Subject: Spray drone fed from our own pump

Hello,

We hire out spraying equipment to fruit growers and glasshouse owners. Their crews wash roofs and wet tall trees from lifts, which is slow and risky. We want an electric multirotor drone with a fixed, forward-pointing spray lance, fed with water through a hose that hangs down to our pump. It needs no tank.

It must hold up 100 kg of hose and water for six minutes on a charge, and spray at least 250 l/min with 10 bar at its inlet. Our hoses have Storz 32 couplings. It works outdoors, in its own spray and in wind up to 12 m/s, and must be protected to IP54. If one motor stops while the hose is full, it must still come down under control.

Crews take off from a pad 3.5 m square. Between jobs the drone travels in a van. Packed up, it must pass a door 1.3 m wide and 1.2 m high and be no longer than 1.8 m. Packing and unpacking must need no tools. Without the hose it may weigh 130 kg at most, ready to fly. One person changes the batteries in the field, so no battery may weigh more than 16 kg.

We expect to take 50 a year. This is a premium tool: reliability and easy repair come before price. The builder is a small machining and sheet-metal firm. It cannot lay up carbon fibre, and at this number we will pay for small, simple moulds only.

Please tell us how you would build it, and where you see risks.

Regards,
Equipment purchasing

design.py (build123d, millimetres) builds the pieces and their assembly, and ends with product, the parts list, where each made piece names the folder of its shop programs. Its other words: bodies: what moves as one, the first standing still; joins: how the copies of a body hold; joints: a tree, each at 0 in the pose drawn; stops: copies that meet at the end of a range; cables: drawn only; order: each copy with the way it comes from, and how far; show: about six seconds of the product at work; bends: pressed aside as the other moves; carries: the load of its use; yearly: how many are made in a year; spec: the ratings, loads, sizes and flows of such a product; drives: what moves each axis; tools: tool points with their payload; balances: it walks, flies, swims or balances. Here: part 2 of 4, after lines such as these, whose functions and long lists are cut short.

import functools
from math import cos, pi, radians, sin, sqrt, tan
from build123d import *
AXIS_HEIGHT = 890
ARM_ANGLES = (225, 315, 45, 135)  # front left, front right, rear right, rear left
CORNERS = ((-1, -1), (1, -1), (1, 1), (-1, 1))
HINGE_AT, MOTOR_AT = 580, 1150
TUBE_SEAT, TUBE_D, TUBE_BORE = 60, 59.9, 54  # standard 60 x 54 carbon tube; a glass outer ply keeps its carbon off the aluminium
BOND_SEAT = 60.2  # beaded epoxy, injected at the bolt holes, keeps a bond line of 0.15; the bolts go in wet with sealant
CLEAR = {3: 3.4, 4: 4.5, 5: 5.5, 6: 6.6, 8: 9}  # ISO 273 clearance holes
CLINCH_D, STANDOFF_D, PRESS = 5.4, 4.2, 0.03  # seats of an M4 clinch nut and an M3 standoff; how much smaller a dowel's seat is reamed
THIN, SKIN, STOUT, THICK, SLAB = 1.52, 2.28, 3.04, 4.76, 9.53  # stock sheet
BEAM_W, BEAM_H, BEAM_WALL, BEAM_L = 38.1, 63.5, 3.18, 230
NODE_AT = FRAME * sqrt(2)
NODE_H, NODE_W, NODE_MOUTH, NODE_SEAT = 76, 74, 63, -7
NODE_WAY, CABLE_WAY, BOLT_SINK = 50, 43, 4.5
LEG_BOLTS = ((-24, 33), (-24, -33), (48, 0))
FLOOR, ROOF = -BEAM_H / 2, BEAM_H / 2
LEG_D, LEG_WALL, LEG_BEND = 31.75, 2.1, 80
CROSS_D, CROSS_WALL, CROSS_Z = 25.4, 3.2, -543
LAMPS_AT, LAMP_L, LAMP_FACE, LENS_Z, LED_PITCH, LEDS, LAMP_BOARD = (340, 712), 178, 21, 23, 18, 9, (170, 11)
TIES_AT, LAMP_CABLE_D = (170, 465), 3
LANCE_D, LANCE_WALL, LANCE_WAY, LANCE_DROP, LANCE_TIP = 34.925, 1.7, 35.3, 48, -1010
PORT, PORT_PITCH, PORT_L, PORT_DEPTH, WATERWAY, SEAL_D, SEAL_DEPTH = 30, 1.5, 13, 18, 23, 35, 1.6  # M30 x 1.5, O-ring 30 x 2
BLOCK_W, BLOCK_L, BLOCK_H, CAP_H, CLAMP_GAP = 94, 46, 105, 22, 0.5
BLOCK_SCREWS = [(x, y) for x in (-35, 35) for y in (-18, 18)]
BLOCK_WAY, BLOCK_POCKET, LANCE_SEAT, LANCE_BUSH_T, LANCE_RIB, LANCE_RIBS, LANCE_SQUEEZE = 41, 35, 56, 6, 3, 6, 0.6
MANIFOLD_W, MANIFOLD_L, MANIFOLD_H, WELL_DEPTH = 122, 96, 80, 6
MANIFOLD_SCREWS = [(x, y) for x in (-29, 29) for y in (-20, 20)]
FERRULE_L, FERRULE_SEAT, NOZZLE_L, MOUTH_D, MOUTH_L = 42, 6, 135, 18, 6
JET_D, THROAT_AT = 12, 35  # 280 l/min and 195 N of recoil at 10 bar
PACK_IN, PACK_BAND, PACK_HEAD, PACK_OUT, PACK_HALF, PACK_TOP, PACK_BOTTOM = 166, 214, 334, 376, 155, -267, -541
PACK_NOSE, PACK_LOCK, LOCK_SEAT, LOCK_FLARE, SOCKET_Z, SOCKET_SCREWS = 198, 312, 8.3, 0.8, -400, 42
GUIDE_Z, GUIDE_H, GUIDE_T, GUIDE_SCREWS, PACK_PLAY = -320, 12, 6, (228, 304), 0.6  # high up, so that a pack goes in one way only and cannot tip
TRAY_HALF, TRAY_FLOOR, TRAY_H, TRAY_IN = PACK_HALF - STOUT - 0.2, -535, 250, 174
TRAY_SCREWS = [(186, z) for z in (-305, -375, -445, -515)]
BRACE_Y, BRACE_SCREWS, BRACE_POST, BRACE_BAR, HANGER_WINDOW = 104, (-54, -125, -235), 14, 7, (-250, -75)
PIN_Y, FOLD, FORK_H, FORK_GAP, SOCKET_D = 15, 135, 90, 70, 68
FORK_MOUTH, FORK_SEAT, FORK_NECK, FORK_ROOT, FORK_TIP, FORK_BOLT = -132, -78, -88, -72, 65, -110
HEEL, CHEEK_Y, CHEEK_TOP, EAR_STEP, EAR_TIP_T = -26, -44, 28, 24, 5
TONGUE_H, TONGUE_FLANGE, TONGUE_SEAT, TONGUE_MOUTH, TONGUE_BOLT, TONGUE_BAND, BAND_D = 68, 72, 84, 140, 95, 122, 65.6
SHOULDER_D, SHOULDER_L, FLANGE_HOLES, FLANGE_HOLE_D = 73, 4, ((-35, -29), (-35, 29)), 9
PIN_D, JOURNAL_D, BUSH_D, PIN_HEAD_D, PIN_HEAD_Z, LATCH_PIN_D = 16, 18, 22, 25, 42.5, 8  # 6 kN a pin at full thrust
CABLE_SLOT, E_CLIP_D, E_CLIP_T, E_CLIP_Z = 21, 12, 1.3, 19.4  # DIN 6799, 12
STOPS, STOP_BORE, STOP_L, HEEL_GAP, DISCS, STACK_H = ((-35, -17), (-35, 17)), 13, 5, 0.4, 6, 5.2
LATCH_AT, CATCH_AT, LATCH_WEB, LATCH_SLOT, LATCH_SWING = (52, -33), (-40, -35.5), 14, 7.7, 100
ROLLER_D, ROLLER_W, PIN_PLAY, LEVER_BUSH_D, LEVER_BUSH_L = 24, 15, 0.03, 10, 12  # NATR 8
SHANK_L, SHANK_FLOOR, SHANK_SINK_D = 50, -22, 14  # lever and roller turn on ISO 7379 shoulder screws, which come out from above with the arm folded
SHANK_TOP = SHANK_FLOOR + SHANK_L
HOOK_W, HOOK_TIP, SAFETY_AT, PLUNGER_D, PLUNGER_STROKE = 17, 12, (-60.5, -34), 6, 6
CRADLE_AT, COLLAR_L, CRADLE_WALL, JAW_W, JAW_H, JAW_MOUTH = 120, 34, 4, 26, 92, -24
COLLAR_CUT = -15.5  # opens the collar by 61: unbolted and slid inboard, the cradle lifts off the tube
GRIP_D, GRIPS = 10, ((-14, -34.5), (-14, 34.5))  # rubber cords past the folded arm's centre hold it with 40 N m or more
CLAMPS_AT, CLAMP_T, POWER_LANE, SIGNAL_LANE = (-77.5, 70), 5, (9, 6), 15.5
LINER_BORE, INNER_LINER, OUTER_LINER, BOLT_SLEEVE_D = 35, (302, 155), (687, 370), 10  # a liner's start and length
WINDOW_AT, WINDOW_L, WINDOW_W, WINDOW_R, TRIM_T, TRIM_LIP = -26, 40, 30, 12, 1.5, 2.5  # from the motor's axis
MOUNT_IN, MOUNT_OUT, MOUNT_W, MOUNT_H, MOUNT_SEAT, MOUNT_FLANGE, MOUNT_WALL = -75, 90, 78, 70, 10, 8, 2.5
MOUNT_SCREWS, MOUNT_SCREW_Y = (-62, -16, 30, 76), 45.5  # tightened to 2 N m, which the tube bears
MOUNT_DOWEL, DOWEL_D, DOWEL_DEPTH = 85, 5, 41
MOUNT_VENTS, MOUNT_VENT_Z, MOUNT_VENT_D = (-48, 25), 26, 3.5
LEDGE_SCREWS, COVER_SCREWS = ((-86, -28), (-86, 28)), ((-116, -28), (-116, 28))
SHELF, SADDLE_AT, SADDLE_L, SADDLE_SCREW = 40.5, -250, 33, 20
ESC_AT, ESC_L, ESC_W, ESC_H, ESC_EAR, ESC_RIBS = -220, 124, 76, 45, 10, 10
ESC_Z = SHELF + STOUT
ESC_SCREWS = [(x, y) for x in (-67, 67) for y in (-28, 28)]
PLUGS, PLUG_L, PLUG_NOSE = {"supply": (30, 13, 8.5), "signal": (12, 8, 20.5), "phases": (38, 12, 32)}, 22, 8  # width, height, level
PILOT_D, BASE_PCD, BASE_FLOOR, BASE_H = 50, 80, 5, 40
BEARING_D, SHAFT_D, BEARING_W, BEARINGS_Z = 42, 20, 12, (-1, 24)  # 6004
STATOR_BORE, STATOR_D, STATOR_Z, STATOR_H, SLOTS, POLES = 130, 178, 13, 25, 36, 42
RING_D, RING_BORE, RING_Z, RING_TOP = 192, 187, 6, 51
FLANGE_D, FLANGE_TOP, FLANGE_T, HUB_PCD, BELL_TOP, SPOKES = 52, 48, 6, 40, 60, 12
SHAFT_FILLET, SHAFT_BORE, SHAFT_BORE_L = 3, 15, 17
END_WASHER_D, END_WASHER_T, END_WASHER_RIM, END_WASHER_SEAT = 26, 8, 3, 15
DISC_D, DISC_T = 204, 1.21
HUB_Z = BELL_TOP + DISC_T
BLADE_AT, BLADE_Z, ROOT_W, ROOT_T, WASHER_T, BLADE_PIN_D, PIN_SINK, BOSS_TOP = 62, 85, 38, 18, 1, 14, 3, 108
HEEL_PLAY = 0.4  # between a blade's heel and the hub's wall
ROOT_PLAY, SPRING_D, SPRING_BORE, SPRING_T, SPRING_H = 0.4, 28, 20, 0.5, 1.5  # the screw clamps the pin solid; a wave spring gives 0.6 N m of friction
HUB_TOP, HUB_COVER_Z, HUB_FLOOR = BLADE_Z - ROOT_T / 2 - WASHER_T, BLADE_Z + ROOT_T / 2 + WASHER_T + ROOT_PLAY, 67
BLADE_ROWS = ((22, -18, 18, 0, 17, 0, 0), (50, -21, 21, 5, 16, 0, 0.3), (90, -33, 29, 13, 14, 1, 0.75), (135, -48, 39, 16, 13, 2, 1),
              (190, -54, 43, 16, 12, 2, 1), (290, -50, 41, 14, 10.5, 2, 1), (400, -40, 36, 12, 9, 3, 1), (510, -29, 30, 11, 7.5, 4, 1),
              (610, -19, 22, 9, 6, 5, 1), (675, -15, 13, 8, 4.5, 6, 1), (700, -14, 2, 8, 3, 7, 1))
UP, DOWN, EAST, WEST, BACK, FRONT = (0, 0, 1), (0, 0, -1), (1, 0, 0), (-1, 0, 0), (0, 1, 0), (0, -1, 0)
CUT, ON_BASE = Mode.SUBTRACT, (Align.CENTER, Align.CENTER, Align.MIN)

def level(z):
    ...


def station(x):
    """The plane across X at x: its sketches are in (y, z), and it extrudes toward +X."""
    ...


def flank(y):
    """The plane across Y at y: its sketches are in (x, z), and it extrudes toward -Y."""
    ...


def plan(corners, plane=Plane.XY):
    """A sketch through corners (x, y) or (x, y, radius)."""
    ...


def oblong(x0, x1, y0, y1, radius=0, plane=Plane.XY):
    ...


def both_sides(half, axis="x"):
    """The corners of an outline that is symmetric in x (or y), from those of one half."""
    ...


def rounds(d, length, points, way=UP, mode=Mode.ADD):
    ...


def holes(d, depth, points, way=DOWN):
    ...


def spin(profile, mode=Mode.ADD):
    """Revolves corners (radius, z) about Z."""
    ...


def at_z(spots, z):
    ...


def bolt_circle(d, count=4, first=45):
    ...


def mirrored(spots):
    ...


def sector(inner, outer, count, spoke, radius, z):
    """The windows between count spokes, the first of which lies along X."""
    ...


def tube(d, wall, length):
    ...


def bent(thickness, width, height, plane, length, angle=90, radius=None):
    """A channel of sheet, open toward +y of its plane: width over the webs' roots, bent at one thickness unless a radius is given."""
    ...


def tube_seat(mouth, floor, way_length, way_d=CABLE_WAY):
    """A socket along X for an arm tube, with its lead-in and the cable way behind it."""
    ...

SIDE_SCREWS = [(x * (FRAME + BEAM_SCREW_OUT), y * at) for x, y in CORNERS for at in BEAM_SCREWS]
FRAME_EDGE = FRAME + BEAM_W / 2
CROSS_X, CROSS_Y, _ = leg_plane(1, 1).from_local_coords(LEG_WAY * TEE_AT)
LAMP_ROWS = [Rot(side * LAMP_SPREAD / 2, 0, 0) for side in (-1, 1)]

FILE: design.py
def make_lamp_holder():
    """X along the leg, Z away from it between the two rows."""
    x, y = LAMP_BOARD[0] / 2 + 0.3, LAMP_BOARD[1] / 2 + 0.3
    with BuildPart() as holder:
        for row in map(Plane, LAMP_ROWS):
            extrude(oblong(-LAMP_L / 2, LAMP_L / 2, -8, 8, 5, row.offset(12)), amount=LENS_Z - 12)
        holes(LEG_D + 0.2, LAMP_L, [(-LAMP_L / 2, 0, 0)], EAST)
        for row in map(Plane, LAMP_ROWS):
            extrude(oblong(-x, x, -y, y, 4, row.offset(LAMP_FACE - 3.4)), amount=6, mode=CUT)
            holes(3.2, LAMP_L, [row.from_local_coords((-LAMP_L / 2, 0, LAMP_FACE - 0.2))], EAST)
    return holder.part


def make_lamp_lens():
    with BuildPart() as lens:
        extrude(oblong(-LAMP_L / 2, LAMP_L / 2, -8, 8, 5), amount=1.2)
        with Locations((0, 0, 1.2)), GridLocations(LED_PITCH, 0, LEDS, 1):
            Cone(4.5, 2.5, 2.5, align=ON_BASE)
    return lens.part


def make_cable_tie():
    """Round the leg and its lamp cable, which lies toward +X."""
    spot = [((LEG_D + LAMP_CABLE_D) / 2 - 0.1, 0, -2)]
    with BuildPart() as tie:
        rounds(LEG_D + 2, 4, [(0, 0, -2)])
        rounds(LAMP_CABLE_D + 2, 4, spot)
        holes(LEG_D, 4, [(0, 0, -2)], UP)
        holes(LAMP_CABLE_D, 4, spot, UP)
    return tie.part


# Lance. Blocks and caps have their origin on the crossbar's axis.


def bar_groove(width):
    holes(CROSS_D, width, [(-width / 2, 0, 0)], EAST)


def make_lance_block():
    half, face = BLOCK_W / 2, BLOCK_L / 2
    with BuildPart() as block:
        extrude(plan(both_sides([(half, -CLAMP_GAP), (half, -BLOCK_H, 13)]), flank(face)), amount=BLOCK_L)
        rounds(48, 22, [(0, -face, -LANCE_DROP)], FRONT)
        holes(BLOCK_WAY, BLOCK_L + 22, [(0, face, -LANCE_DROP)], FRONT)
        extrude(oblong(4 - half, half - 4, 4 - BLOCK_H, -18, 9, flank(face)), amount=BLOCK_POCKET, mode=CUT)  # hollow from behind
        holes(LANCE_SEAT, BLOCK_POCKET + LANCE_BUSH_T, [(0, face, -LANCE_DROP)], FRONT)
        bar_groove(BLOCK_W)
        holes(5, 14, at_z(BLOCK_SCREWS, -CLAMP_GAP))
    return block.part


def make_lance_bush():
    """Two rings with ribs between them. The inner one is stretched over the lance, the outer one pressed into the block."""
    bore, d = LANCE_D - LANCE_SQUEEZE, LANCE_SEAT + LANCE_SQUEEZE
    with BuildPart() as bush:
        add(ring(d, bore, LANCE_BUSH_T))
        extrude(sector(bore / 2 + LANCE_RIB, d / 2 - LANCE_RIB, LANCE_RIBS, LANCE_RIB, 1, 0), amount=LANCE_BUSH_T, mode=CUT)
    return bush.part


def make_lance_cap():
    with BuildPart() as cap:
        extrude(oblong(-BLOCK_W / 2, BLOCK_W / 2, -BLOCK_L / 2, BLOCK_L / 2, 3, level(CLAMP_GAP)), amount=CAP_H - CLAMP_GAP)
        extrude(oblong(-BLOCK_W / 2, BLOCK_W / 2, -BLOCK_L / 2, -BLOCK_L / 2 + 10, plane=level(CAP_H)), amount=-WELL_DEPTH, mode=CUT)
        extrude(oblong(-BLOCK_W / 2, BLOCK_W / 2, BLOCK_L / 2 - 10, BLOCK_L / 2, plane=level(CAP_H)), amount=-WELL_DEPTH, mode=CUT)
        bar_groove(BLOCK_W)
        holes(CLEAR[5], CAP_H, at_z(BLOCK_SCREWS, CAP_H))
    return cap.part


def water_port(mouth, way, depth):
    holes(SEAL_D, SEAL_DEPTH, [mouth], way)
    holes(PORT, PORT_DEPTH, [mouth], way)
    holes(WATERWAY, depth, [mouth], way)


def make_manifold():
    """Turns the water from the hose below into the lance."""
    half, face = MANIFOLD_W / 2 - 3, MANIFOLD_L / 2
    with BuildPart() as manifold:
        extrude(oblong(-half, half, -face, face, 3, level(-CLAMP_GAP)), amount=CLAMP_GAP - 56)
        extrude(oblong(-21, 21, -face, 24, 3, level(-56)), amount=56 - MANIFOLD_H)
        pocket = [(24, 26), (24, 4 - face, 9), (half - 4, 4 - face, 9), (half - 4, face - 4, 9)]  # lightening pocket
        extrude(plan(both_sides(pocket), level(-56)), amount=37, mode=CUT)
        water_port((0, -face, -LANCE_DROP), BACK, face + 10)
        water_port((0, 0, -MANIFOLD_H), UP, MANIFOLD_H - LANCE_DROP)
        bar_groove(MANIFOLD_W)
        holes(6, 15, at_z(MANIFOLD_SCREWS, -CLAMP_GAP))
    return manifold.part


def make_manifold_cap():
    with BuildPart() as cap:
        extrude(oblong(-MANIFOLD_W / 2, MANIFOLD_W / 2, -MANIFOLD_L / 2, MANIFOLD_L / 2 + 14, 4, level(CLAMP_GAP)), amount=CAP_H - CLAMP_GAP)
        for x in {x for x, y in MANIFOLD_SCREWS}:
            extrude(oblong(x - 13, x + 13, -28, 50, 4, level(CAP_H)), amount=-WELL_DEPTH, mode=CUT)
        for front, back in ((-44, -27), (27, 58)):  # lightening pockets
            extrude(oblong(4 - MANIFOLD_W / 2, MANIFOLD_W / 2 - 4, front, back, 8), amount=CAP_H - WELL_DEPTH - 3, mode=CUT)
        bar_groove(MANIFOLD_W)
        holes(CLEAR[6], CAP_H, at_z(MANIFOLD_SCREWS, CAP_H))
    return cap.part


LANCE_BACK = CROSS_Y - MANIFOLD_L / 2 - FERRULE_SEAT
LANCE_L = round(LANCE_BACK - (LANCE_TIP + NOZZLE_L + FERRULE_SEAT))
PORT_TAIL = [(WATERWAY / 2, -PORT_L), (PORT / 2 - 1, -PORT_L), (PORT / 2, 1 - PORT_L), (PORT / 2, -3), (13.8, -3), (13.8, 0)]


def make_lance():
    return tube(LANCE_D, LANCE_WALL, LANCE_L)


def make_ferrule():
    with BuildPart() as ferrule:
        spin([*PORT_TAIL, (20.5, 0), (20.5, FERRULE_L - 6), (19, FERRULE_L), (18, FERRULE_L), (LANCE_WAY / 2, FERRULE_L - 0.5), (LANCE_WAY / 2, FERRULE_SEAT), (WATERWAY / 2, FERRULE_SEAT)])
    return ferrule.part


def make_nozzle():
    with BuildPart() as nozzle:
        spin([(0, 0), (22, 0), (23, 1), (23, 22), (30, 29), (30, 37), (28, 39), (21, 39), (21, 46), (18, 49), (15, NOZZLE_L - 1), (14, NOZZLE_L), (0, NOZZLE_L)])
        water_port((0, 0, 0), UP, PORT_DEPTH)
        spin([(0, PORT_DEPTH), (WATERWAY / 2, PORT_DEPTH), (JET_D / 2, THROAT_AT), (JET_D / 2, NOZZLE_L), (0, NOZZLE_L)], CUT)
        holes(MOUTH_D, MOUTH_L, [(0, 0, NOZZLE_L)])  # guards the orifice's edge
    return nozzle.part


def make_hose_coupling():
    """Storz 32 head, 44 between its lugs, on an M30 x 1.5 tail."""
    # It stands 171 over the ground, so the hose that mates with it ends in a swivel elbow
    with BuildPart() as coupling:
        spin([*PORT_TAIL, (20, 0), (20, 8), (15, 10), (15, 62), (26, 72), (35, 80), (35, 96), (22, 96), (22, 88), (WATERWAY / 2, 88)])
        with Locations((0, 0, 96)), PolarLocations(25, 2, 90):
            Box(6, 14, 9, align=ON_BASE)
    return coupling.part


# Batteries, drawn for the right side


def make_battery_hanger():
    """A channel that hangs from the side beam; its flanges frame the pack's inner end."""
    web, neck = PACK_IN + STOUT, BEAM_L / 2 - 5
    with BuildPart() as hanger:
        bent(STOUT, 2 * PACK_HALF, PACK_BAND - PACK_IN, Plane((PACK_IN, 0, PACK_BOTTOM), x_dir=FRONT, z_dir=UP), -90 - PACK_BOTTOM)
        extrude(plan([(PACK_BAND, PACK_TOP), (PACK_BAND, -90), (PACK_IN + 20, -90)], flank(PACK_HALF)), amount=2 * PACK_HALF, mode=CUT)
        edge = PACK_HALF - 2 * STOUT - 3
        extrude(plan(both_sides([(edge, -90), (edge, -84), (neck, -50), (neck, -45)]), station(PACK_IN)), amount=STOUT)
        top = [(PACK_IN, -46), (PACK_IN, FLOOR, 2 * STOUT), (FRAME_EDGE, FLOOR), (FRAME_EDGE, FLOOR - STOUT), (web, FLOOR - STOUT, STOUT), (web, -46)]
        extrude(plan(top, flank(0)), amount=neck, both=True)
        for window in ((-92, 92, *HANGER_WINDOW), (-122, 122, -360, -272), (-122, 122, -521, -440)):
            extrude(oblong(*window, 20, station(PACK_IN)), amount=STOUT, mode=CUT)
        holes(CLEAR[5], STOUT, [(x, y, FLOOR) for x, y in SIDE_SCREWS if x > 0])
        holes(CLEAR[4], STOUT, [(PACK_IN, side * SOCKET_SCREWS, SOCKET_Z) for side in (-1, 1)], EAST)
        holes(CLEAR[5], STOUT, [(PACK_IN, side * BRACE_Y, z) for side in (-1, 1) for z in BRACE_SCREWS], EAST)
        holes(3, 2 * PACK_HALF, [(x, -PACK_HALF, z) for x, z in TRAY_SCREWS], BACK)
    return hanger.part


def make_hanger_brace():
    # Two of these crosses tie the hangers to each other, so that a pack swings neither in nor out; a diagonal carries 340 N at 1 g sideways
    top, knee, foot = BRACE_SCREWS
    inside = PACK_IN - BRACE_POST
    with BuildPart() as brace:
        with BuildSketch(flank(0)):
            for side in (-1, 1):
                post = [(inside, top + 8, 3), (inside, knee - 8), (PACK_IN - 9, foot - 8, 3), (PACK_IN, foot - 8), (PACK_IN, top + 8)]
                add(plan([(side * x, *rest) for x, *rest in post[::side]]))
                with Locations((0, (top + knee) / 2)):
                    diagonal = Vector(2 * PACK_IN - BRACE_POST, top - knee)
                    Rectangle(diagonal.length, BRACE_BAR, rotation=side * diagonal.get_angle(Vector(EAST)))
            fillet([corner for corner in vertices() if abs(corner.X) <= inside + 0.01 and knee - 7 < corner.Y < top + 4], 2)
        extrude(amount=SLAB / 2, both=True)
        for side in (-1, 1):
            holes(5, BRACE_POST - 1, [(side * PACK_IN, 0, z) for z in BRACE_SCREWS], (-side, 0, 0))
    return brace.part


def make_battery_tray():
    with BuildPart() as tray:
        bent(THIN, 2 * TRAY_HALF, TRAY_H, Plane((TRAY_IN, 0, TRAY_FLOOR), x_dir=BACK, z_dir=EAST), PACK_HEAD - TRAY_IN)
        extrude(oblong(PACK_BAND + 2, PACK_HEAD - 14, TRAY_FLOOR + 14, -380, 6, flank(PACK_HALF)), amount=2 * PACK_HALF, mode=CUT)
        for near, far in ((-120, -25), (25, 120)):  # windows in the floor
            extrude(oblong(PACK_NOSE - 2, PACK_LOCK - 30, near, far, 12, level(TRAY_FLOOR)), amount=THIN, mode=CUT)
        holes(CLEAR[3], 2 * PACK_HALF, [(x, -PACK_HALF, z) for x, z in TRAY_SCREWS], BACK)
        holes(3.2, 2 * PACK_HALF, [(x, -PACK_HALF, GUIDE_Z) for x in GUIDE_SCREWS], BACK)
        with Locations((PACK_LOCK, 0, TRAY_FLOOR + THIN)):
            CounterSinkHole(LOCK_SEAT / 2, LOCK_SEAT / 2 + LOCK_FLARE, counter_sink_angle=90)
    return tray.part


def make_pack_guide():
    """A rail on the tray's wall, pointed at its outer end. Z away from the wall."""
    first, last = PACK_NOSE + 14, PACK_HEAD - 2
    with BuildPart() as guide:
        extrude(plan(both_sides([(first, GUIDE_H / 2, 2), (last - 16, GUIDE_H / 2), (last, 2, 1)], "y")), amount=GUIDE_T)
        holes(2.2, GUIDE_T, [(x, 0, GUIDE_T) for x in GUIDE_SCREWS])
    return guide.part


def make_pack():
    """Lies on its side and slides in from outboard; its head has the handle and a grip to pull it by."""
    half, floor, groove = TRAY_HALF - THIN - PACK_PLAY, TRAY_FLOOR + THIN, GUIDE_H / 2 + PACK_PLAY
    with BuildPart() as pack:
        extrude(oblong(-half, half, floor, PACK_TOP, 4, station(PACK_NOSE)), amount=PACK_HEAD - PACK_NOSE)
        extrude(oblong(-PACK_HALF, PACK_HALF, PACK_BOTTOM, PACK_TOP, 4, station(PACK_HEAD)), amount=PACK_OUT - PACK_HEAD)
        for side in (-1, 1):
            extrude(oblong(PACK_BAND + 4, PACK_HEAD - 16, floor + 14, -382, 5, flank(side * half)), amount=side * 8, mode=CUT)
            extrude(oblong(PACK_NOSE, PACK_HEAD, GUIDE_Z - groove, GUIDE_Z + groove, plane=flank(side * half)), amount=side * GUIDE_T, mode=CUT)
            extrude(plan([(PACK_NOSE, side * (half - 4)), (PACK_NOSE + 10, side * half), (PACK_NOSE, side * half)], level(floor)), amount=PACK_TOP - floor, dir=UP, mode=CUT)
        extrude(plan([(PACK_NOSE, floor), (PACK_NOSE + 12, floor), (PACK_NOSE, floor + 6)], flank(0)), amount=half, both=True, mode=CUT)  # this ramp pushes the lock down
        for k in range(8):  # zigzag cooling grooves
            y, step = -128 + 35 * k, 11 * (-1) ** k
            extrude(plan([(228, y), (310, y + step), (310, y + step + 5), (228, y + 5)], level(PACK_TOP)), amount=-2.5, mode=CUT)
        handle = [(112, PACK_TOP), (88, PACK_TOP + 46, 12)]
        extrude(plan(both_sides(handle), station(PACK_HEAD + 8)), amount=PACK_OUT - PACK_HEAD - 10)
        extrude(plan(both_sides([(88, PACK_TOP), (74, PACK_TOP + 30, 8)]), station(PACK_HEAD)), amount=PACK_OUT - PACK_HEAD, mode=CUT)
        grip = [(PACK_OUT, -275), (PACK_OUT + 12, -290), (PACK_OUT + 29, -400, 6), (PACK_OUT, -425)]
        extrude(plan(grip, flank(0)), amount=70, both=True)
        extrude(plan([(PACK_OUT + 5, -345), (PACK_OUT + 13, -345), (PACK_OUT + 20, -396), (PACK_OUT + 5, -404)], flank(0)), amount=70, both=True, mode=CUT)
        extrude(oblong(-26.3, 26.3, SOCKET_Z - 10.3, SOCKET_Z + 10.3, plane=station(PACK_NOSE)), amount=16, mode=CUT)
        holes(PLUNGER_D + 2 * PACK_PLAY + 0.4, 8, [(PACK_LOCK, 0, floor)], UP)
    return pack.part


def make_pack_socket():
    with BuildPart() as socket:
        depth = PACK_NOSE - PACK_IN - STOUT
        extrude(oblong(-50, 50, -20, 20, 4, station(0)), amount=depth)
        extrude(oblong(-26, 26, -10, 10, plane=station(depth)), amount=8)
        extrude(oblong(-26, 26, -10, 10, plane=station(depth + 8)), amount=6, taper=27)  # finds the pack from 3 aside
        rounds(16, 10, [(14, -22, 20), (14, 22, 20)])
        holes(4, 12, [(0, side * SOCKET_SCREWS, 0) for side in (-1, 1)], EAST)
    return socket.part


# Arm hinge: X along the arm from the pin's station, Y toward the side to which the arm folds

INNER_FROM, OUTER_FROM = round(NODE_AT + NODE_SEAT + 0.2), HINGE_AT + TONGUE_SEAT


def make_inner_tube():
    with BuildPart() as part:
        add(tube(TUBE_D, (TUBE_D - TUBE_BORE) / 2, HINGE_AT + FORK_SEAT - INNER_FROM))
        holes(CLEAR[6], 70, [(NODE_AT + LEG_BOLTS[2][0] - INNER_FROM, 0, 35)])
        holes(CLEAR[5], 70, [(HINGE_AT + FORK_BOLT - INNER_FROM, 0, 35)])
    return part.part


def cable_window(x=0, grow=0):
    return oblong(x - WINDOW_L / 2 - grow, x + WINDOW_L / 2 + grow, -WINDOW_W / 2 - grow, WINDOW_W / 2 + grow, WINDOW_R + grow)


def make_outer_tube():
    motor = MOTOR_AT - OUTER_FROM
    with BuildPart() as part:
        add(tube(TUBE_D, (TUBE_D - TUBE_BORE) / 2, motor + MOUNT_OUT))
        holes(CLEAR[5], 70, [(TONGUE_BOLT - TONGUE_SEAT, 0, 35)])
        holes(5.1, 10, [(motor + MOUNT_DOWEL, 0, 35)])
        extrude(cable_window(motor + WINDOW_AT), amount=35, both=True, mode=CUT)
    return part.part


def make_window_trim():
    """A rubber channel, as it lies round the edge of a cable window."""
    with BuildPart(mode=Mode.PRIVATE) as wall:
        rounds(TUBE_D, 2 * WINDOW_L, [(-WINDOW_L, 0, 0)], EAST)
        holes(TUBE_BORE, 2 * WINDOW_L, [(-WINDOW_L, 0, 0)], EAST)
        extrude(cable_window(), amount=TUBE_D, mode=CUT)
    with BuildPart() as trim:
        extrude(cable_window(grow=TRIM_LIP), amount=TUBE_D)
        extrude(cable_window(grow=-TRIM_T), amount=TUBE_D, mode=CUT)
        rounds(TUBE_D + 2 * TRIM_T, 2 * WINDOW_L, [(-WINDOW_L, 0, 0)], EAST, Mode.INTERSECT)
        holes(TUBE_BORE - 2 * TRIM_T, 2 * WINDOW_L, [(-WINDOW_L, 0, 0)], EAST)
        add(wall.part, mode=CUT)
    return trim.part


def liner(length):
    return tube(TUBE_BORE + 0.5, (TUBE_BORE + 0.5 - LINER_BORE) / 2, length)


def make_bolt_sleeve():
    """Is bonded across a tube's bore on a setting pin; a cross bolt then finds its way past the leads, and never rubs on them."""
    r, end = BOLT_SLEEVE_D / 2, TUBE_BORE / 2
    with BuildPart() as sleeve:
        spin(both_sides([(CLEAR[6] / 2, end), (9, end), (9, end - 3.5), (r, end - 8)], "y"))
        rounds(TUBE_BORE - 0.2, 20, [(-10, 0, 0)], EAST, Mode.INTERSECT)
    return sleeve.part


def make_cable_clamp():
    # A rubber bung that grips an arm's six cables on each side of the open hinge; it is slipped over them by its slits,
    # and pushed along them into its bore
    with BuildPart() as clamp:
        rounds(CABLE_WAY + 1.5, CLAMP_T, [(0, 0, 0)])
        holes(6.8, CLAMP_T, [(x * POWER_LANE[0], y * POWER_LANE[1], CLAMP_T) for x, y in CORNERS])
        holes(3.8, CLAMP_T, mirrored([(SIGNAL_LANE, 0, CLAMP_T)]))
        with Locations(*[(x * POWER_LANE[0], y * (POWER_LANE[1] + 10)) for x, y in CORNERS]):
            Box(0.6, 20, CLAMP_T, align=ON_BASE, mode=CUT)
        with Locations(*mirrored([(SIGNAL_LANE + 5, 0)])):
            Box(10, 0.6, CLAMP_T, align=ON_BASE, mode=CUT)
    return clamp.part


def shank_seat(spot, top):
    """For a shoulder screw: room for its head, a reamed bore on whose floor it seats, and its thread through to the underside."""
    holes(SHANK_SINK_D, top - SHANK_TOP + 0.2, [(*spot, top)])
    holes(LATCH_PIN_D + PIN_PLAY, top - SHANK_FLOOR, [(*spot, top)])
    holes(6, 2 * top, [(*spot, top)])


def make_fork():
    top, wall, plate = FORK_H / 2, -22, -35
    with BuildPart() as fork:
        outline = [(FORK_NECK, plate), (FORK_TIP, plate, 9), (FORK_TIP, 45, 9), (-60, 45, 20), (FORK_NECK, 36)]
        extrude(plan(outline), amount=top, both=True)
        extrude(plan([(FORK_ROOT - 3, -top), (HEEL, -top), (HEEL, CHEEK_TOP, 8), (FORK_ROOT - 3, CHEEK_TOP, 8)], flank(plate)), amount=plate - CHEEK_Y)
        extrude(plan(both_sides([(FORK_NECK, 36), (-64, top), (FORK_TIP, top)], "y"), flank(50)), amount=100, mode=Mode.INTERSECT)
        rounds(SOCKET_D, FORK_NECK - FORK_MOUTH, [(FORK_MOUTH, 0, 0)], EAST)
        extrude(oblong(FORK_ROOT, 90, -FORK_GAP / 2, FORK_GAP / 2, 10, flank(50)), amount=50 - wall, mode=CUT)
        extrude(oblong(HEEL, 90, -FORK_GAP / 2, FORK_GAP / 2, 10, flank(50)), amount=100, mode=CUT)
        extrude(oblong(EAR_STEP, 90, EAR_TIP_T - top, top - EAR_TIP_T, 10, flank(50)), amount=100, mode=CUT)  # past the bushes the ears are only a roof
        extrude(oblong(FORK_ROOT - 2, 0, -LATCH_SLOT, LATCH_SLOT, 5, flank(wall + 4)), amount=30, mode=CUT)
        tube_seat(FORK_MOUTH, FORK_SEAT, FORK_ROOT - FORK_MOUTH + 1)
        holes(BUSH_D, FORK_H, [(0, PIN_Y, top)])
        holes(PIN_HEAD_D + 1, top - PIN_HEAD_Z + 0.3, [(0, PIN_Y, top)])
        holes(PIN_HEAD_D + 1, top - PIN_HEAD_Z + 0.3, [(0, PIN_Y, -top)], UP)
        shank_seat(CATCH_AT, top)
        holes(10, top, [(*SAFETY_AT, -top)], UP)  # the safety plunger's hexagon stands free under the fork, for an open spanner
        holes(CLEAR[5], FORK_H, [(FORK_BOLT, 0, top)])
    return fork.part


def make_tongue():
    top, heel = TONGUE_H / 2, HEEL + HEEL_GAP
    with BuildPart() as tongue:
        extrude(plan([(heel, CHEEK_Y), (TONGUE_FLANGE, CHEEK_Y), (TONGUE_FLANGE, 34), (-12, 34, 12), (heel, 10, 12)]), amount=top, both=True)
        extrude(oblong(CHEEK_Y, 34, -top - 4, top + 4, 12, station(TONGUE_FLANGE)), amount=TONGUE_SEAT - TONGUE_FLANGE)
        rounds(SHOULDER_D, SHOULDER_L, [(TONGUE_SEAT, 0, 0)], EAST)
        split(bisect_by=flank(34), keep=Keep.TOP)
        rounds(SOCKET_D - 1, TONGUE_BAND - TONGUE_SEAT, [(TONGUE_SEAT, 0, 0)], EAST)
        rounds(BAND_D, TONGUE_MOUTH - TONGUE_BAND, [(TONGUE_BAND, 0, 0)], EAST)
        holes(FLANGE_HOLE_D, 8, [(TONGUE_SEAT, y, z) for y, z in FLANGE_HOLES], WEST)
        for side in (-1, 1):  # the heel clears the fork's inside corners
            extrude(plan([(heel, side * (top - 10)), (heel, side * top), (heel + 10, side * top)], flank(-14)), amount=30, mode=CUT)
        extrude(oblong(-50, 26, -CABLE_SLOT, CABLE_SLOT, 8, flank(40)), amount=40, mode=CUT)  # the cables swing out here
        extrude(oblong(-50, TONGUE_FLANGE + 3, -LATCH_WEB / 2, LATCH_SLOT, 5, flank(-24)), amount=30, mode=CUT)
        for window in ((16, 63, -19, 27, 10), (-10, 41, -39, -24, 6.5)):  # lightening windows
            extrude(oblong(*window), amount=top, both=True, mode=CUT)
        tube_seat(TONGUE_MOUTH, TONGUE_SEAT, TONGUE_MOUTH - HEEL)
        with Locations(*[Plane((0, PIN_Y, side * top), z_dir=(0, 0, side)) for side in (-1, 1)]):  # the lead-ins clear the pins' inside corners
            CounterSinkHole(PIN_D / 2, PIN_D / 2 + 0.3, top, counter_sink_angle=90)
        holes(STOP_BORE, STOP_L + STACK_H, [(HEEL, y, z) for y, z in STOPS], EAST)
        shank_seat(LATCH_AT, top)
        holes(CLEAR[5], TONGUE_H, [(TONGUE_BOLT, 0, top)])
    return tongue.part


def make_hinge_pin():
    """Stub pin, from the arm's axis: held in the tongue between its shoulder and a clip. Its flush head is tapped for a puller."""
    seat, journal, head, groove = PIN_D / 2 - 0.02, JOURNAL_D / 2 - 0.02, PIN_HEAD_D / 2, E_CLIP_D / 2
    tip, shoulder, top = E_CLIP_Z - 2.5, TONGUE_H / 2, FORK_H / 2
    with BuildPart() as pin:
        spin([(0, tip), (seat - 0.8, tip), (seat, tip + 0.8), (seat, E_CLIP_Z), (groove, E_CLIP_Z), (groove, E_CLIP_Z + 1.35), (seat, E_CLIP_Z + 1.35), (seat, shoulder),
              (journal - 0.3, shoulder), (journal, shoulder + 0.3), (journal, PIN_HEAD_Z), (head, PIN_HEAD_Z), (head, top - 0.4), (head - 0.4, top), (0, top)])
        holes(5, 9, [(0, 0, top)])
    return pin.part


def make_e_clip():
    with BuildPart() as clip:
        add(ring(23, E_CLIP_D, E_CLIP_T))
        extrude(oblong(0, 23, -5.2, 5.2), amount=E_CLIP_T, mode=CUT)
    return clip.part


def make_hinge_bush():
    """Origin under its flange."""
    bore, r, top = JOURNAL_D / 2 + 0.02, BUSH_D / 2 + 0.035, PIN_HEAD_Z - FORK_GAP / 2 - 0.5
    with BuildPart() as bush:
        spin([(bore, -0.9), (14, -0.9), (14, 0), (r, 0), (r, top - 0.5), (r - 0.3, top), (bore + 0.3, top), (bore, top - 0.3)])
    return bush.part


STOP_GROOVE = (1.8, 3.8, 10.6)  # from, to, diameter: O-ring 10 x 1.5


def make_stop_pad():
    """Bears on the fork; its stem guides the disc springs, and its O-ring keeps it in and water out."""
    r, (start, end, groove) = STOP_BORE / 2 - 0.1, STOP_GROOVE
    with BuildPart() as pad:
        spin([(0, 0), (r, 0), (r, start), (groove / 2, start), (groove / 2, end), (r, end), (r, STOP_L - 0.3), (r - 0.3, STOP_L), (3, STOP_L), (3, STOP_L + 4), (2.5, STOP_L + 4.5), (0, STOP_L + 4.5)])
    return pad.part


def make_disc_springs():
    """DIN 2093 A 12.5, face to face, as fitted."""
    bore, rim, pitch = 3.1, 6.25, STACK_H / DISCS
    gape = pitch - 0.7
    with BuildPart() as stack:
        add(ring(2 * rim, 2 * bore, STACK_H))
        for k in range(1, DISCS):
            mouth, root = (bore, rim - 0.4) if k % 2 == 0 else (rim, bore + 0.4)
            spin([(mouth, k * pitch - gape), (mouth, k * pitch + gape), (root, k * pitch)], CUT)
    return stack.part


def make_catch_roller():
    with BuildPart() as roller:
        spin(both_sides([(7.05, ROLLER_W / 2 - 1.6), (9.6, ROLLER_W / 2 - 1.6), (9.6, 7), (ROLLER_D / 2 - 0.5, 7), (ROLLER_D / 2, 6.5)], "y"))
    return roller.part


def make_roller_race():
    with BuildPart() as race:
        spin(both_sides([(7, ROLLER_W / 2 - 1.5), (9.5, ROLLER_W / 2 - 1.5), (9.5, ROLLER_W / 2), (LATCH_PIN_D / 2, ROLLER_W / 2)], "y"))
    return race.part


HOOK_FACE = CATCH_AT[0] - LATCH_AT[0] - ROLLER_D / 2 - 0.03


def make_latch_lever():
    """Origin on its pivot. The hook rolls the springs on in its last 9 degrees and comes to rest 2.5 past the line of centres, where the
    safety pin snaps into it. At the lip, which stands 21 off the fork, it takes 40 N to shut and 25 N to open."""
    face, back, inner = HOOK_FACE, HOOK_FACE - HOOK_W, CHEEK_Y - LATCH_AT[1]
    clear, outer, heel, lip = inner - 4, inner - 11, -13.8, -144
    grip = [(back - 7, inner - 12, 6), (lip, inner - 13, 1.5), (lip, inner - 17, 1.5), (back - 5, inner - 17, 10), (back + 3, outer, 10), (-50, outer, 30), (heel, clear)]
    hook = [(face, clear, 4), (face, HOOK_TIP, 1), (face - 3, HOOK_TIP + 1.5, 1), (back + 3, HOOK_TIP - 1, 3), (back, HOOK_TIP - 7, 3), (back, clear, 6)]
    with BuildPart() as lever:
        web = [(8, -8, 7.9), (8, 8, 7.9), (-12, 8, 8), (-34, -7, 10), (-70, -7, 10), (-78, clear, 6), *hook, *grip, (-3, -8)]
        extrude(plan(web), amount=LATCH_WEB / 2, both=True)
        for side in (-1, 1):
            extrude(plan([(heel, inner), (-74, inner), (-78, clear, 6), (back, clear), *grip], level(side * LATCH_WEB / 2)), amount=15, dir=(0, 0, side))
        ramp = [(HOOK_TIP - 7, -LATCH_WEB / 2), (HOOK_TIP + 2, -LATCH_WEB / 2), (HOOK_TIP + 2, 4.8 - LATCH_WEB / 2)]  # pushes the safety pin down
        extrude(plan(ramp, station(back)), amount=HOOK_W, dir=EAST, mode=CUT)
        holes(LEVER_BUSH_D, LATCH_WEB, [(0, 0, LATCH_WEB / 2)])
        holes(CLEAR[PLUNGER_D], LATCH_WEB, [(SAFETY_AT[0] - LATCH_AT[0], SAFETY_AT[1] - LATCH_AT[1], LATCH_WEB / 2)])
    return lever.part


FOLDED = Pos(0, PIN_Y, 0) * Rot(0, 0, FOLD) * Pos(0, -PIN_Y, 0)


JAW = Plane(FOLDED * Pos(CRADLE_AT, 0, 0) * station(0).location)
JAW_R, COLLAR_D = (SOCKET_D - 1) / 2, SOCKET_D + 0.5 + 2 * CRADLE_WALL

def jaw_gap():
    """The U in which the folded arm lies; it opens by 3 degrees a side."""
    r, lean, mouth = JAW_R, tan(radians(3)), -90
    back = r / cos(radians(3)) - r * lean
    return plan(both_sides([(r, back, r - 0.1), (mouth, back + (r - mouth) * lean)], "y"), JAW)


def make_cradle():
    """A collar on the fork, a ribbed web, and the jaw in which the folded arm lies."""
    with BuildPart() as cradle:
        extrude(plan([(FORK_BOLT - 14, 0), (FORK_BOLT + 14, 0), (-96, 60), (-76, 84), (-92, 100), (FORK_BOLT - 14, 70, 8)]), amount=30, both=True)
        for side in (-1, 1):
            pocket = [(FORK_BOLT - 10, 10), (FORK_BOLT + 10, 10), (-100, 61.5), (-81.5, 84), (-92, 94.3), (FORK_BOLT - 10, 68.3, 4)]
            extrude(plan(pocket, level(side * 1.75)), amount=30, dir=(0, 0, side), mode=CUT)
        extrude(plan(both_sides([(JAW_R + 8, JAW_H / 2, 8), (JAW_MOUTH, JAW_H / 2, 3)], "y"), JAW), amount=JAW_W / 2, both=True)
        rounds(COLLAR_D, COLLAR_L, [(FORK_BOLT - COLLAR_L / 2, 0, 0)], EAST)
        extrude(jaw_gap(), amount=20, both=True, mode=CUT)
        holes(GRIP_D, JAW_W, [JAW.from_local_coords((x, y, -JAW_W / 2)) for x, y in GRIPS], JAW.z_dir)
        holes(COLLAR_D - 2 * CRADLE_WALL, COLLAR_L, [(FORK_BOLT - COLLAR_L / 2, 0, 0)], EAST)
        extrude(oblong(FORK_BOLT - COLLAR_L, FORK_BOLT + COLLAR_L, -COLLAR_D, COLLAR_CUT), amount=COLLAR_D, both=True, mode=CUT)
        holes(CLEAR[5], 100, [(FORK_BOLT, 0, 50)])
    return cradle.part


# Motor pod: X along the arm from the motor's axis. The lower half is the upper half turned over.


def make_mount():
    half, roof = MOUNT_W / 2, MOUNT_H - 8
    with BuildPart() as mount:
        extrude(plan(both_sides([(MOUNT_OUT, half, 3), (MOUNT_IN, half)], "y"), level(CLAMP_GAP)), amount=MOUNT_H - CLAMP_GAP)
        extrude(oblong(MOUNT_IN, MOUNT_OUT, -52, 52, 5, level(CLAMP_GAP)), amount=MOUNT_FLANGE - CLAMP_GAP)
        ledge = [(MOUNT_IN + 4, half), (MOUNT_IN - 6, half, 5), (MOUNT_IN - 22, 26, 5)]
        extrude(plan(both_sides(ledge, "y"), level(SHELF)), amount=-8)
        first, last = MOUNT_IN + MOUNT_SEAT, MOUNT_OUT - MOUNT_SEAT
        for start, end, depth in ((first, last, roof), (first, -36, roof + 4), (36, last, roof + 4)):
            extrude(oblong(start, end, MOUNT_WALL - half, half - MOUNT_WALL, 9), amount=depth, mode=CUT)
        extrude(oblong(MOUNT_IN - 9, MOUNT_IN + 36, -20, 20, 7, level(ESC_Z)), amount=MOUNT_H, mode=CUT)  # cable port
        holes(TUBE_SEAT, MOUNT_OUT - MOUNT_IN, [(MOUNT_IN, 0, 0)], EAST)
        holes(PILOT_D, 10, [(0, 0, MOUNT_H)])
        holes(6, 9, at_z(bolt_circle(BASE_PCD), MOUNT_H))
        holes(4, 8, at_z(LEDGE_SCREWS, SHELF))
        holes(MOUNT_VENT_D, MOUNT_W, [(x, -half, MOUNT_VENT_Z) for x in MOUNT_VENTS], BACK)
        holes(CLEAR[5], MOUNT_FLANGE, [(x, MOUNT_SCREW_Y, MOUNT_FLANGE) for x in MOUNT_SCREWS])
        holes(5, MOUNT_FLANGE, [(x, -MOUNT_SCREW_Y, MOUNT_FLANGE) for x in MOUNT_SCREWS])
        holes(DOWEL_D - PRESS, DOWEL_DEPTH, [(MOUNT_DOWEL, 0, 0)], UP)
    return mount.part


def make_tip_cap():
    with BuildPart() as cap:
        plug = TUBE_BORE / 2 - 0.05
        spin([(0, 1), (plug - 2, 1), (plug - 2, -5), (plug - 0.5, -5), (plug, -4.5), (plug, 0), (33, 0), (33, 3), (32, 4), (25, 4), (24, 8), (15, 8), (14, 11), (7, 11), (7, 9), (0, 9)])
        holes(4.5, 3, at_z(bolt_circle(39, 6, 0), 8))
    return cap.part


def make_saddle():
    """Carries the inner ends of both speed controllers; its bore is along Z."""
    with BuildPart() as saddle:
        half = [(27, SHELF, 2), (35, 14, 30), (35, -14, 30), (27, -SHELF, 2)]
        extrude(plan(both_sides(half)), amount=SADDLE_L / 2, both=True)
        for side in (-1, 1):  # hollow under each plate
            extrude(oblong(-13, 13, side * (SHELF + 3) - 10, side * (SHELF + 3) + 10, 8.5), amount=SADDLE_L / 2, both=True, mode=CUT)
        holes(BOND_SEAT, SADDLE_L, [(0, 0, SADDLE_L / 2)])
        holes(4, 12, mirrored([(SADDLE_SCREW, SHELF, 0)]), FRONT)
        holes(4, 12, mirrored([(SADDLE_SCREW, -SHELF, 0)]), BACK)
    return saddle.part


ESC_END = ESC_L / 2 + ESC_EAR
SADDLE_SCREWS = [(SADDLE_AT, side * SADDLE_SCREW) for side in (-1, 1)]


def make_esc_plate():
    with BuildPart() as plate:
        outline = [(ESC_AT - ESC_END, ESC_W / 2, 4), (ESC_AT + ESC_END + 2, ESC_W / 2, 4), (ESC_AT + ESC_END + 12, 33, 6), (MOUNT_IN - 0.5, 33, 3)]
        extrude(plan(both_sides(outline, "y")), amount=STOUT)
        extrude(oblong(SADDLE_AT + 12, ESC_AT + 55, -27, 27, 8), amount=STOUT, mode=CUT)  # lets the wash reach the controller's base
        holes(3, STOUT, [(ESC_AT + x, y, STOUT) for x, y in ESC_SCREWS] + at_z(COVER_SCREWS, STOUT))
        holes(CLEAR[4], STOUT, at_z(LEDGE_SCREWS, STOUT))
        with Locations(*at_z(SADDLE_SCREWS, STOUT)):
            CounterSinkHole(CLEAR[4] / 2, 4.5, counter_sink_angle=90)
    return plate.part


def plug_nose(width, height, plane):
    """Keyed by one cut corner."""
    y, z = width / 2 - 1.5, height / 2 - 1.5
    return plan([(-y, -z, 1), (y, -z, 1), (y, z - 2), (y - 2, z), (-y, z, 1)], plane)


def make_speed_controller():
    """Potted in a ribbed case with a cap at each end; its three sockets look at the motor."""
    half, end, pitch = ESC_W / 2, ESC_L / 2, ESC_L / ESC_RIBS
    with BuildPart() as unit:
        extrude(oblong(-end, end, -half, half, 4), amount=ESC_H)
        extrude(oblong(-ESC_END, ESC_END, -half, half, 4), amount=5)
        extrude(oblong(end, ESC_END, -21, 21), amount=5, mode=CUT)
        with Locations((0, 0, ESC_H - 4)), GridLocations(pitch, 0, ESC_RIBS - 1, 1):
            Box(7, ESC_W, 4, align=ON_BASE, mode=CUT)
        with GridLocations(ESC_L - 12, ESC_W, 2, 2):  # the caps' seams
            Box(1, 1.4, ESC_H, align=ON_BASE, mode=CUT)
        rounds(12, ESC_EAR - 1, [(-end, y, 18) for y in (-14, 14)], WEST)
        holes(6, 2, [(-end, y, 32) for y in (-22, 0, 22)], EAST)
        holes(CLEAR[3], 5, at_z(ESC_SCREWS, 5))
        for width, height, z in PLUGS.values():
            extrude(plug_nose(width, height, Plane((end, 0, z), x_dir=BACK, z_dir=EAST)), amount=PLUG_NOSE + 0.5, dir=WEST, mode=CUT)
    return unit.part


def plug(name):
    width, height, z = PLUGS[name]
    with BuildPart() as part:
        extrude(oblong(-width / 2, width / 2, -height / 2, height / 2, 2, station(0)), amount=PLUG_L)
        extrude(plug_nose(width, height, station(0)), amount=PLUG_NOSE, dir=WEST)
    return part.part


ESC_FACE = ESC_AT + ESC_L / 2
LEAD_TO, LEAD_HALF, LEAD_NECK, LEAD_WALL, LEAD_H, GUARD_H = -DISC_D / 2 - 3.5, 33, 23, 2, ESC_H - 3, 29


def lead_hood(inset):
    """The lead cover's outline; with an inset, that of its inside."""
    facet = ESC_FACE + 16 - 0.4 * inset
    return plan(both_sides([(ESC_FACE + 0.3 - inset, LEAD_HALF - inset), (facet, LEAD_HALF - inset), (facet + LEAD_HALF - LEAD_NECK, LEAD_NECK - inset), (LEAD_TO - inset, LEAD_NECK - inset)], "y"))


def make_lead_cover():
    """Guards the plugs, which are sealed, and drains either way up. It ends outside the rotor, so that it and the controller come off with the motor in place."""
    inside, x = LEAD_NECK - LEAD_WALL, COVER_SCREWS[0][0]
    with BuildPart() as cover:
        extrude(lead_hood(0), amount=LEAD_H, dir=UP)
        extrude(oblong(x - 7, x + 7, -LEAD_HALF, LEAD_HALF, 4), amount=3)
        extrude(lead_hood(LEAD_WALL), amount=LEAD_H - LEAD_WALL, dir=UP, mode=CUT)
        extrude(oblong(LEAD_TO - 5, LEAD_TO, -inside, inside), amount=GUARD_H - LEAD_WALL, mode=CUT)
        extrude(oblong(ESC_FACE, ESC_AT + ESC_END + 1, -LEAD_HALF, LEAD_HALF), amount=9, mode=CUT)
        holes(CLEAR[3], 3, at_z(COVER_SCREWS, 3))
        holes(4, LEAD_WALL, [(LEAD_TO - 5, side * (inside - 3), LEAD_H) for side in (-1, 1)])
    return cover.part


def make_lead_guard():
    """Under the motor: keeps the leads off the magnet ring."""
    inside, x, end = LEAD_NECK - LEAD_WALL, LEDGE_SCREWS[0][0], MOUNT_IN - 0.5
    with BuildPart() as guard:
        extrude(oblong(LEAD_TO + 0.5, end, -LEAD_NECK, LEAD_NECK), amount=GUARD_H)
        extrude(oblong(x - 7, x + 7, -LEAD_HALF, LEAD_HALF, 4), amount=LEAD_WALL)
        extrude(oblong(LEAD_TO, end, -inside, inside), amount=GUARD_H - LEAD_WALL, mode=CUT)
        extrude(oblong(1.5 - RING_BORE / 2, end, -inside, inside), amount=GUARD_H, mode=CUT)
        holes(CLEAR[4], LEAD_WALL, at_z(LEDGE_SCREWS, LEAD_WALL))
    return guard.part


# Motor: Z from the mount's face outward

CLIP_Z, CLIP_T, CLIP_D = BEARINGS_Z[1] + BEARING_W, 1.75, 44.5  # DIN 472, 42


def make_motor_base():
    seat, pilot, stator = BEARING_D / 2 - 0.01, PILOT_D / 2 - 0.03, STATOR_BORE / 2 - 0.03
    with BuildPart() as base:
        spin([(18.5, -4), (pilot - 0.5, -4), (pilot, -3.5), (pilot, 0), (stator, 0), (stator, STATOR_Z - 2), (67, STATOR_Z - 2), (67, STATOR_Z), (stator, STATOR_Z), (stator, BASE_H - 1), (stator - 1, BASE_H),
              (seat + 0.5, BASE_H), (seat, BASE_H - 0.5), (seat, CLIP_Z + 1.85), (CLIP_D / 2, CLIP_Z + 1.85), (CLIP_D / 2, CLIP_Z), (seat, CLIP_Z),
              (seat, BEARINGS_Z[0]), (18.5, BEARINGS_Z[0])])
        extrude(sector(25, 62.5, 4, 4, 7, BASE_FLOOR), amount=BASE_H, mode=CUT)
        extrude(sector(47, 62.5, 4, 4, 7, 0), amount=BASE_FLOOR, mode=CUT)  # cooling air comes in here
        holes(CLEAR[6], BASE_FLOOR, at_z(bolt_circle(BASE_PCD), BASE_FLOOR))
    return base.part


def make_stator():
    """Laminated core with a coil on each tooth."""
    with BuildPart() as stator:
        with BuildSketch(level(STATOR_Z)):
            Circle(STATOR_D / 2)
            Circle(STATOR_BORE / 2, mode=CUT)
            with PolarLocations(STATOR_D / 2 - 8, SLOTS, 180 / SLOTS):
                Rectangle(20, 2, mode=CUT)
        extrude(amount=STATOR_H)
        with Locations((0, 0, STATOR_Z + STATOR_H / 2)), PolarLocations(79, SLOTS):
            Box(15, 9.6, STATOR_H + 10)
    return stator.part


def make_magnet_ring():
    grooves = [(RING_D / 2 - deep, RING_Z + z + up) for z in range(9, 40, 6) for deep, up in ((0, -1), (0.5, 0), (0, 1))]
    with BuildPart() as ring:
        spin([(RING_BORE / 2, RING_Z), (RING_D / 2, RING_Z), *grooves, (RING_D / 2, RING_TOP), (RING_BORE / 2, RING_TOP)])
        with Locations((0, 0, STATOR_Z + STATOR_H / 2)), PolarLocations(STATOR_D / 2 + 3, POLES):
            Box(4, 11, STATOR_H + 2)
    return ring.part


def make_bell():
    """A spoked wheel whose spokes pump air out under the disc."""
    under, spigot = FLANGE_TOP - 3, RING_BORE / 2 - 0.03
    with BuildPart() as bell:
        spin([(SHAFT_D / 2, FLANGE_TOP), (FLANGE_D / 2 + 0.5, FLANGE_TOP), (FLANGE_D / 2 + 0.5, under), (spigot - 0.5, under), (spigot, under + 0.5),
              (spigot, RING_TOP), (RING_D / 2, RING_TOP), (RING_D / 2, BELL_TOP), (SHAFT_D / 2, BELL_TOP)])
        extrude(sector(29, 90.5, SPOKES, 3.5, 5, under), amount=BELL_TOP, mode=CUT)
        extrude(sector(70, 110, SPOKES, 3.5, 5, RING_TOP + 3), amount=BELL_TOP, mode=CUT)
        holes(CLEAR[6], 12, at_z(bolt_circle(HUB_PCD), BELL_TOP))
    return bell.part


def make_motor_disc():
    with BuildPart() as disc:
        rounds(DISC_D, DISC_T, [(0, 0, 0)])
        holes(SHAFT_D + 0.5, DISC_T, [(0, 0, DISC_T)])
        holes(CLEAR[6], DISC_T, at_z(bolt_circle(HUB_PCD), DISC_T))
    return disc.part


def make_shaft():
    foot, journal, pilot, flange = BEARINGS_Z[0] + 0.3, SHAFT_D / 2, SHAFT_D / 2 - 0.02, FLANGE_TOP - FLANGE_T
    with BuildPart() as shaft:
        spin([(0, foot), (journal - 0.6, foot), (journal, foot + 0.6), (journal, flange, SHAFT_FILLET), (FLANGE_D / 2, flange), (FLANGE_D / 2, FLANGE_TOP),
              (pilot, FLANGE_TOP), (pilot, HUB_FLOOR - 1.6), (pilot - 0.6, HUB_FLOOR - 1), (0, HUB_FLOOR - 1)])
        holes(8, 20, [(0, 0, foot)], UP)
        holes(SHAFT_BORE, SHAFT_BORE_L, [(0, 0, HUB_FLOOR - 1)])
        holes(6, FLANGE_T, at_z(bolt_circle(HUB_PCD), FLANGE_TOP))
    return shaft.part


SHOULDER_RING_D, SHOULDER_NECK_D, SHOULDER_NECK_L = 30, 26, 2.5


def make_shoulder_ring():
    """Bridges the shaft's fillet, from the flange to the upper bearing's inner ring."""
    bore, neck, rim, height, relief = SHAFT_D / 2 + 0.1, SHOULDER_NECK_D / 2, SHOULDER_RING_D / 2, FLANGE_TOP - FLANGE_T - CLIP_Z, SHAFT_FILLET + 0.2
    with BuildPart() as part:
        spin([(bore, 0), (neck, 0), (neck, SHOULDER_NECK_L), (rim, SHOULDER_NECK_L), (rim, height), (bore + relief, height), (bore, height - relief)])
    return part.part


def ring(d, bore, height):
    with BuildPart() as part:
        rounds(d, height, [(0, 0, 0)])
        holes(bore, height, [(0, 0, height)])
    return part.part


def make_spacer():
    return ring(25, SHAFT_D + 0.2, BEARINGS_Z[1] - BEARINGS_Z[0] - BEARING_W)


def make_end_washer():
    """Its flat face bears on the lower bearing's inner ring; the cone stiffens it and gives the end screw a long grip."""
    with BuildPart() as washer:
        spin([(0, 0), (END_WASHER_D / 2, 0), (END_WASHER_D / 2, END_WASHER_RIM), (END_WASHER_SEAT / 2, END_WASHER_T), (0, END_WASHER_T)])
        holes(8.5, END_WASHER_T, [(0, 0, END_WASHER_T)])
    return washer.part


def make_circlip():
    with BuildPart() as clip:
        add(ring(CLIP_D, 37, CLIP_T))
        extrude(oblong(0, CLIP_D, -5, 5), amount=CLIP_T, mode=CUT)
    return clip.part


BLADE_PIVOTS = [(0, -BLADE_AT), (0, BLADE_AT)]
HUB_OUTLINE = both_sides([(18, -BLADE_AT - 18, 17.9), (18, -38, 12), (29, -20, 12), (29, 20, 12), (18, 38, 12), (18, BLADE_AT + 18, 17.9)])


def make_blade_hub():
    """Its two upright walls stop the blades when they are folded."""
    with BuildPart() as hub:
        extrude(plan(HUB_OUTLINE, level(HUB_Z)), amount=HUB_COVER_Z - HUB_Z)
        stop = BLADE_AT - ROOT_W / 2
        for side in (-1, 1):
            extrude(oblong(-40, 40, side * stop, side * 90, plane=level(HUB_TOP)), amount=30, mode=CUT)
        extrude(oblong(-40, 40, 6 - stop, stop - 6, plane=level(HUB_TOP)), amount=30, mode=CUT)
        extrude(oblong(-22, 22, -22, 22, 8, level(HUB_FLOOR)), amount=30, mode=CUT)
        holes(SHAFT_D, 10, [(0, 0, HUB_FLOOR)])
        holes(CLEAR[6], 10, at_z(bolt_circle(HUB_PCD), HUB_FLOOR))
        holes(8, HUB_TOP - HUB_Z, at_z(BLADE_PIVOTS, HUB_TOP))
        holes(BLADE_PIN_D, PIN_SINK, at_z(BLADE_PIVOTS, HUB_TOP))
    return hub.part


def make_hub_cover():
    with BuildPart() as cover:
        extrude(oblong(-18, 18, -BLADE_AT - 18, BLADE_AT + 18, 17.9, level(HUB_COVER_Z)), amount=4)
        extrude(oblong(-11, 11, -BLADE_AT - 11, BLADE_AT + 11, 10.9, level(HUB_COVER_Z)), amount=9)
        rounds(15, BOSS_TOP - HUB_COVER_Z, at_z(BLADE_PIVOTS, HUB_COVER_Z))
        extrude(oblong(-6, 6, 14 - BLADE_AT, BLADE_AT - 14, 5, level(HUB_COVER_Z + 3)), amount=10, mode=CUT)
        holes(8.5, 20, at_z(BLADE_PIVOTS, BOSS_TOP))
        holes(BLADE_PIN_D, PIN_SINK, at_z(BLADE_PIVOTS, HUB_COVER_Z), UP)
        holes(SPRING_D + 1, SPRING_H - ROOT_PLAY, at_z(BLADE_PIVOTS, HUB_COVER_Z), UP)
    return cover.part


def make_blade_pin():
    r, length = BLADE_PIN_D / 2 - 0.03, HUB_COVER_Z - HUB_TOP + 2 * PIN_SINK
    with BuildPart() as pin:
        spin([(4.1, 0), (r - 0.4, 0), (r, 0.4), (r, length - 0.4), (r - 0.4, length), (4.1, length)])
    return pin.part


def make_blade_washer():
    return ring(34, BLADE_PIN_D + 0.3, WASHER_T)


def make_blade_spring():
    """Three waves, as fitted. Its flat end turn keeps the crests from digging into the plastic washer."""
    low = SPRING_T / 2
    rise = (SPRING_H - SPRING_T - low) / 2
    rims = [Edge.make_spline([(x, y, low + rise * (1 + cos(k * pi / 4))) for k, (x, y) in enumerate(bolt_circle(d, 24, 0))], periodic=True) for d in (SPRING_BORE, SPRING_D)]
    with BuildPart() as spring:
        add(Solid.extrude(Face.make_surface_from_curves(*rims), (0, 0, SPRING_T)))
        add(ring(SPRING_D + 0.2, SPRING_BORE - 0.2, SPRING_T))
    return spring.part


def blade_section(span, lead, trail, pitch, thickness, rise, foil):
    """From a rounded bar at the root to a cambered aerofoil."""
    points, slope = [], tan(radians(pitch))
    for k in range(20):
        turn = 2 * pi * k / 20
        u, face = (1 + cos(turn)) / 2, (1 if sin(turn) >= 0 else -1)
        half = (1 - foil) * abs(sin(turn)) ** 0.45 + foil * abs(sin(turn)) * (1.35 - 0.95 * u)
        y = lead + (trail - lead) * u
        camber = foil * 0.1 * (trail - lead) * u * (1 - u)
        points.append((span, y, rise - slope * y + camber + face * half * thickness / 2))
    return Face(Wire([Edge.make_spline(points, periodic=True, parameters=list(range(21)))]))


def make_upper_blade():
    """X along the span from the pivot; it turns clockwise, seen from above."""
    heel = ROOT_W / 2 - HEEL_PLAY
    with BuildPart() as blade:
        loft([blade_section(*row) for row in BLADE_ROWS])
        extrude(plan(both_sides([(-heel, heel, heel - 0.1), (0, heel), (16, ROOT_W / 2), (30, ROOT_W / 2, 3)], "y")), amount=ROOT_T / 2, both=True)
        holes(BLADE_PIN_D, ROOT_T, [(0, 0, ROOT_T / 2)])
    return blade.part


def make_lower_blade():
    # Of the other hand than the upper blade: eight rotors of one hand could not hold a heading
    with BuildPart() as blade:
        add(mirror(make_upper_blade(), Plane.XZ, mode=Mode.PRIVATE))
    return blade.part


# Standard parts


def screw(d, length, head_d, head_h, key, crown=0.1):
    with BuildPart() as part:
        spin([(0, -length), (0.4 * d, -length), (d / 2, 0.1 * d - length), (d / 2, 0), (head_d / 2, 0), (head_d / 2, head_h * (1 - crown)),
              (head_d / 2 - head_h * crown, head_h), (0, head_h)])
        with BuildSketch(level(head_h)):
            RegularPolygon(key / 2, 6, major_radius=False)
        extrude(amount=-0.55 * head_h, mode=CUT)
    return part.part


@functools.cache
def cap_screw(d, length):
    return screw(d, length, {3: 5.5, 4: 7, 5: 8.5, 6: 10, 8: 13}[d], d, {3: 2.5, 4: 3, 5: 4, 6: 5, 8: 6}[d])


@functools.cache
def button_screw(d, length):
    return screw(d, length, {3: 5.7, 4: 7.6, 5: 9.5, 6: 10.5}[d], 0.55 * d, {3: 2, 4: 2.5, 5: 3, 6: 4}[d], 0.75)


def make_shoulder_screw():
    """ISO 7379, 8 x 50, with its M6 end."""
    r = LATCH_PIN_D / 2 - 0.01
    with BuildPart() as part:
        add(screw(6, SHANK_L + 11, 13, 5.5, 4))
        spin([(0, -SHANK_L), (r - 0.3, -SHANK_L), (r, 0.3 - SHANK_L), (r, 0), (0, 0)])
    return part.part


def tapping_screw(d, length):
    return screw(d, length, *{2.9: (5.5, 2.4, 2), 4.2: (8, 3.1, 2.5)}[d], 0.4)


def countersunk_screw(length):
    with BuildPart() as part:
        spin([(0, -length), (2, -length), (2, -2.48), (4.48, 0), (0, 0)])
    return part.part


def set_screw(d, length):
    with BuildPart() as part:
        spin([(0, -length), (0.38 * d, -length), (d / 2, 0.12 * d - length), (d / 2, 0), (0, 0)])
        with BuildSketch():
            RegularPolygon(d / 4, 6, major_radius=False)
        extrude(amount=-0.45 * d, mode=CUT)
    return part.part


def thin_nut(d, flats, height):
    with BuildPart() as nut:
        with BuildSketch():
            RegularPolygon(flats / 2, 6, major_radius=False)
        extrude(amount=height)
        holes(d, height, [(0, 0, height)])
    return nut.part


def locknut(d):
    flats, body, height = {4: (7, 3.2, 5), 5: (8, 4.7, 6.2)}[d]
    with BuildPart() as nut:
        with BuildSketch():
            RegularPolygon(flats / 2, 6, major_radius=False)
        extrude(amount=body)
        rounds(0.93 * flats, height, [(0, 0, 0)])
        holes(d, height, [(0, 0, height)])
    return nut.part


def dowel(d, length):
    with BuildPart() as pin:
        spin([(0, 0), (0.4 * d, 0), (d / 2, 0.1 * d), (d / 2, length - 0.1 * d), (0.4 * d, length), (0, length)])
    return pin.part


def make_clinch_nut():
    with BuildPart() as nut:
        spin([(2, -0.9), (2.7, -0.9), (2.7, 0), (3.95, 0), (3.95, 2), (2, 2)])
    return nut.part


def o_ring(bore, cord):
    with BuildPart() as seal:
        Torus((bore + cord) / 2, cord / 2)
    return seal.part


# Places


def facing(point, way):
    """The place of a screw whose head looks along way."""
    return Location(Plane(point, z_dir=way))


OVER = Rot(180, 0, 0)
BODY = Pos(0, 0, AXIS_HEIGHT)
SIDES = [BODY, BODY * Rot(0, 0, 180)]  # right, left
BRACES = [BODY * Pos(0, end * BRACE_Y, 0) for end in (-1, 1)]
ARMS = [BODY * Rot(0, 0, angle) for angle in ARM_ANGLES]
NODES = [arm * Pos(NODE_AT, 0, 0) for arm in ARMS]
HINGES = [arm * Pos(HINGE_AT, 0, 0) for arm in ARMS]
PINS = [hinge * Pos(0, PIN_Y, 0) * flip for hinge in HINGES for flip in (Pos(), OVER)]
PODS = [arm * Pos(MOTOR_AT, 0, 0) for arm in ARMS]
HALVES = [pod * flip for pod in PODS for flip in (Pos(), OVER)]  # upper and lower of each arm in turn
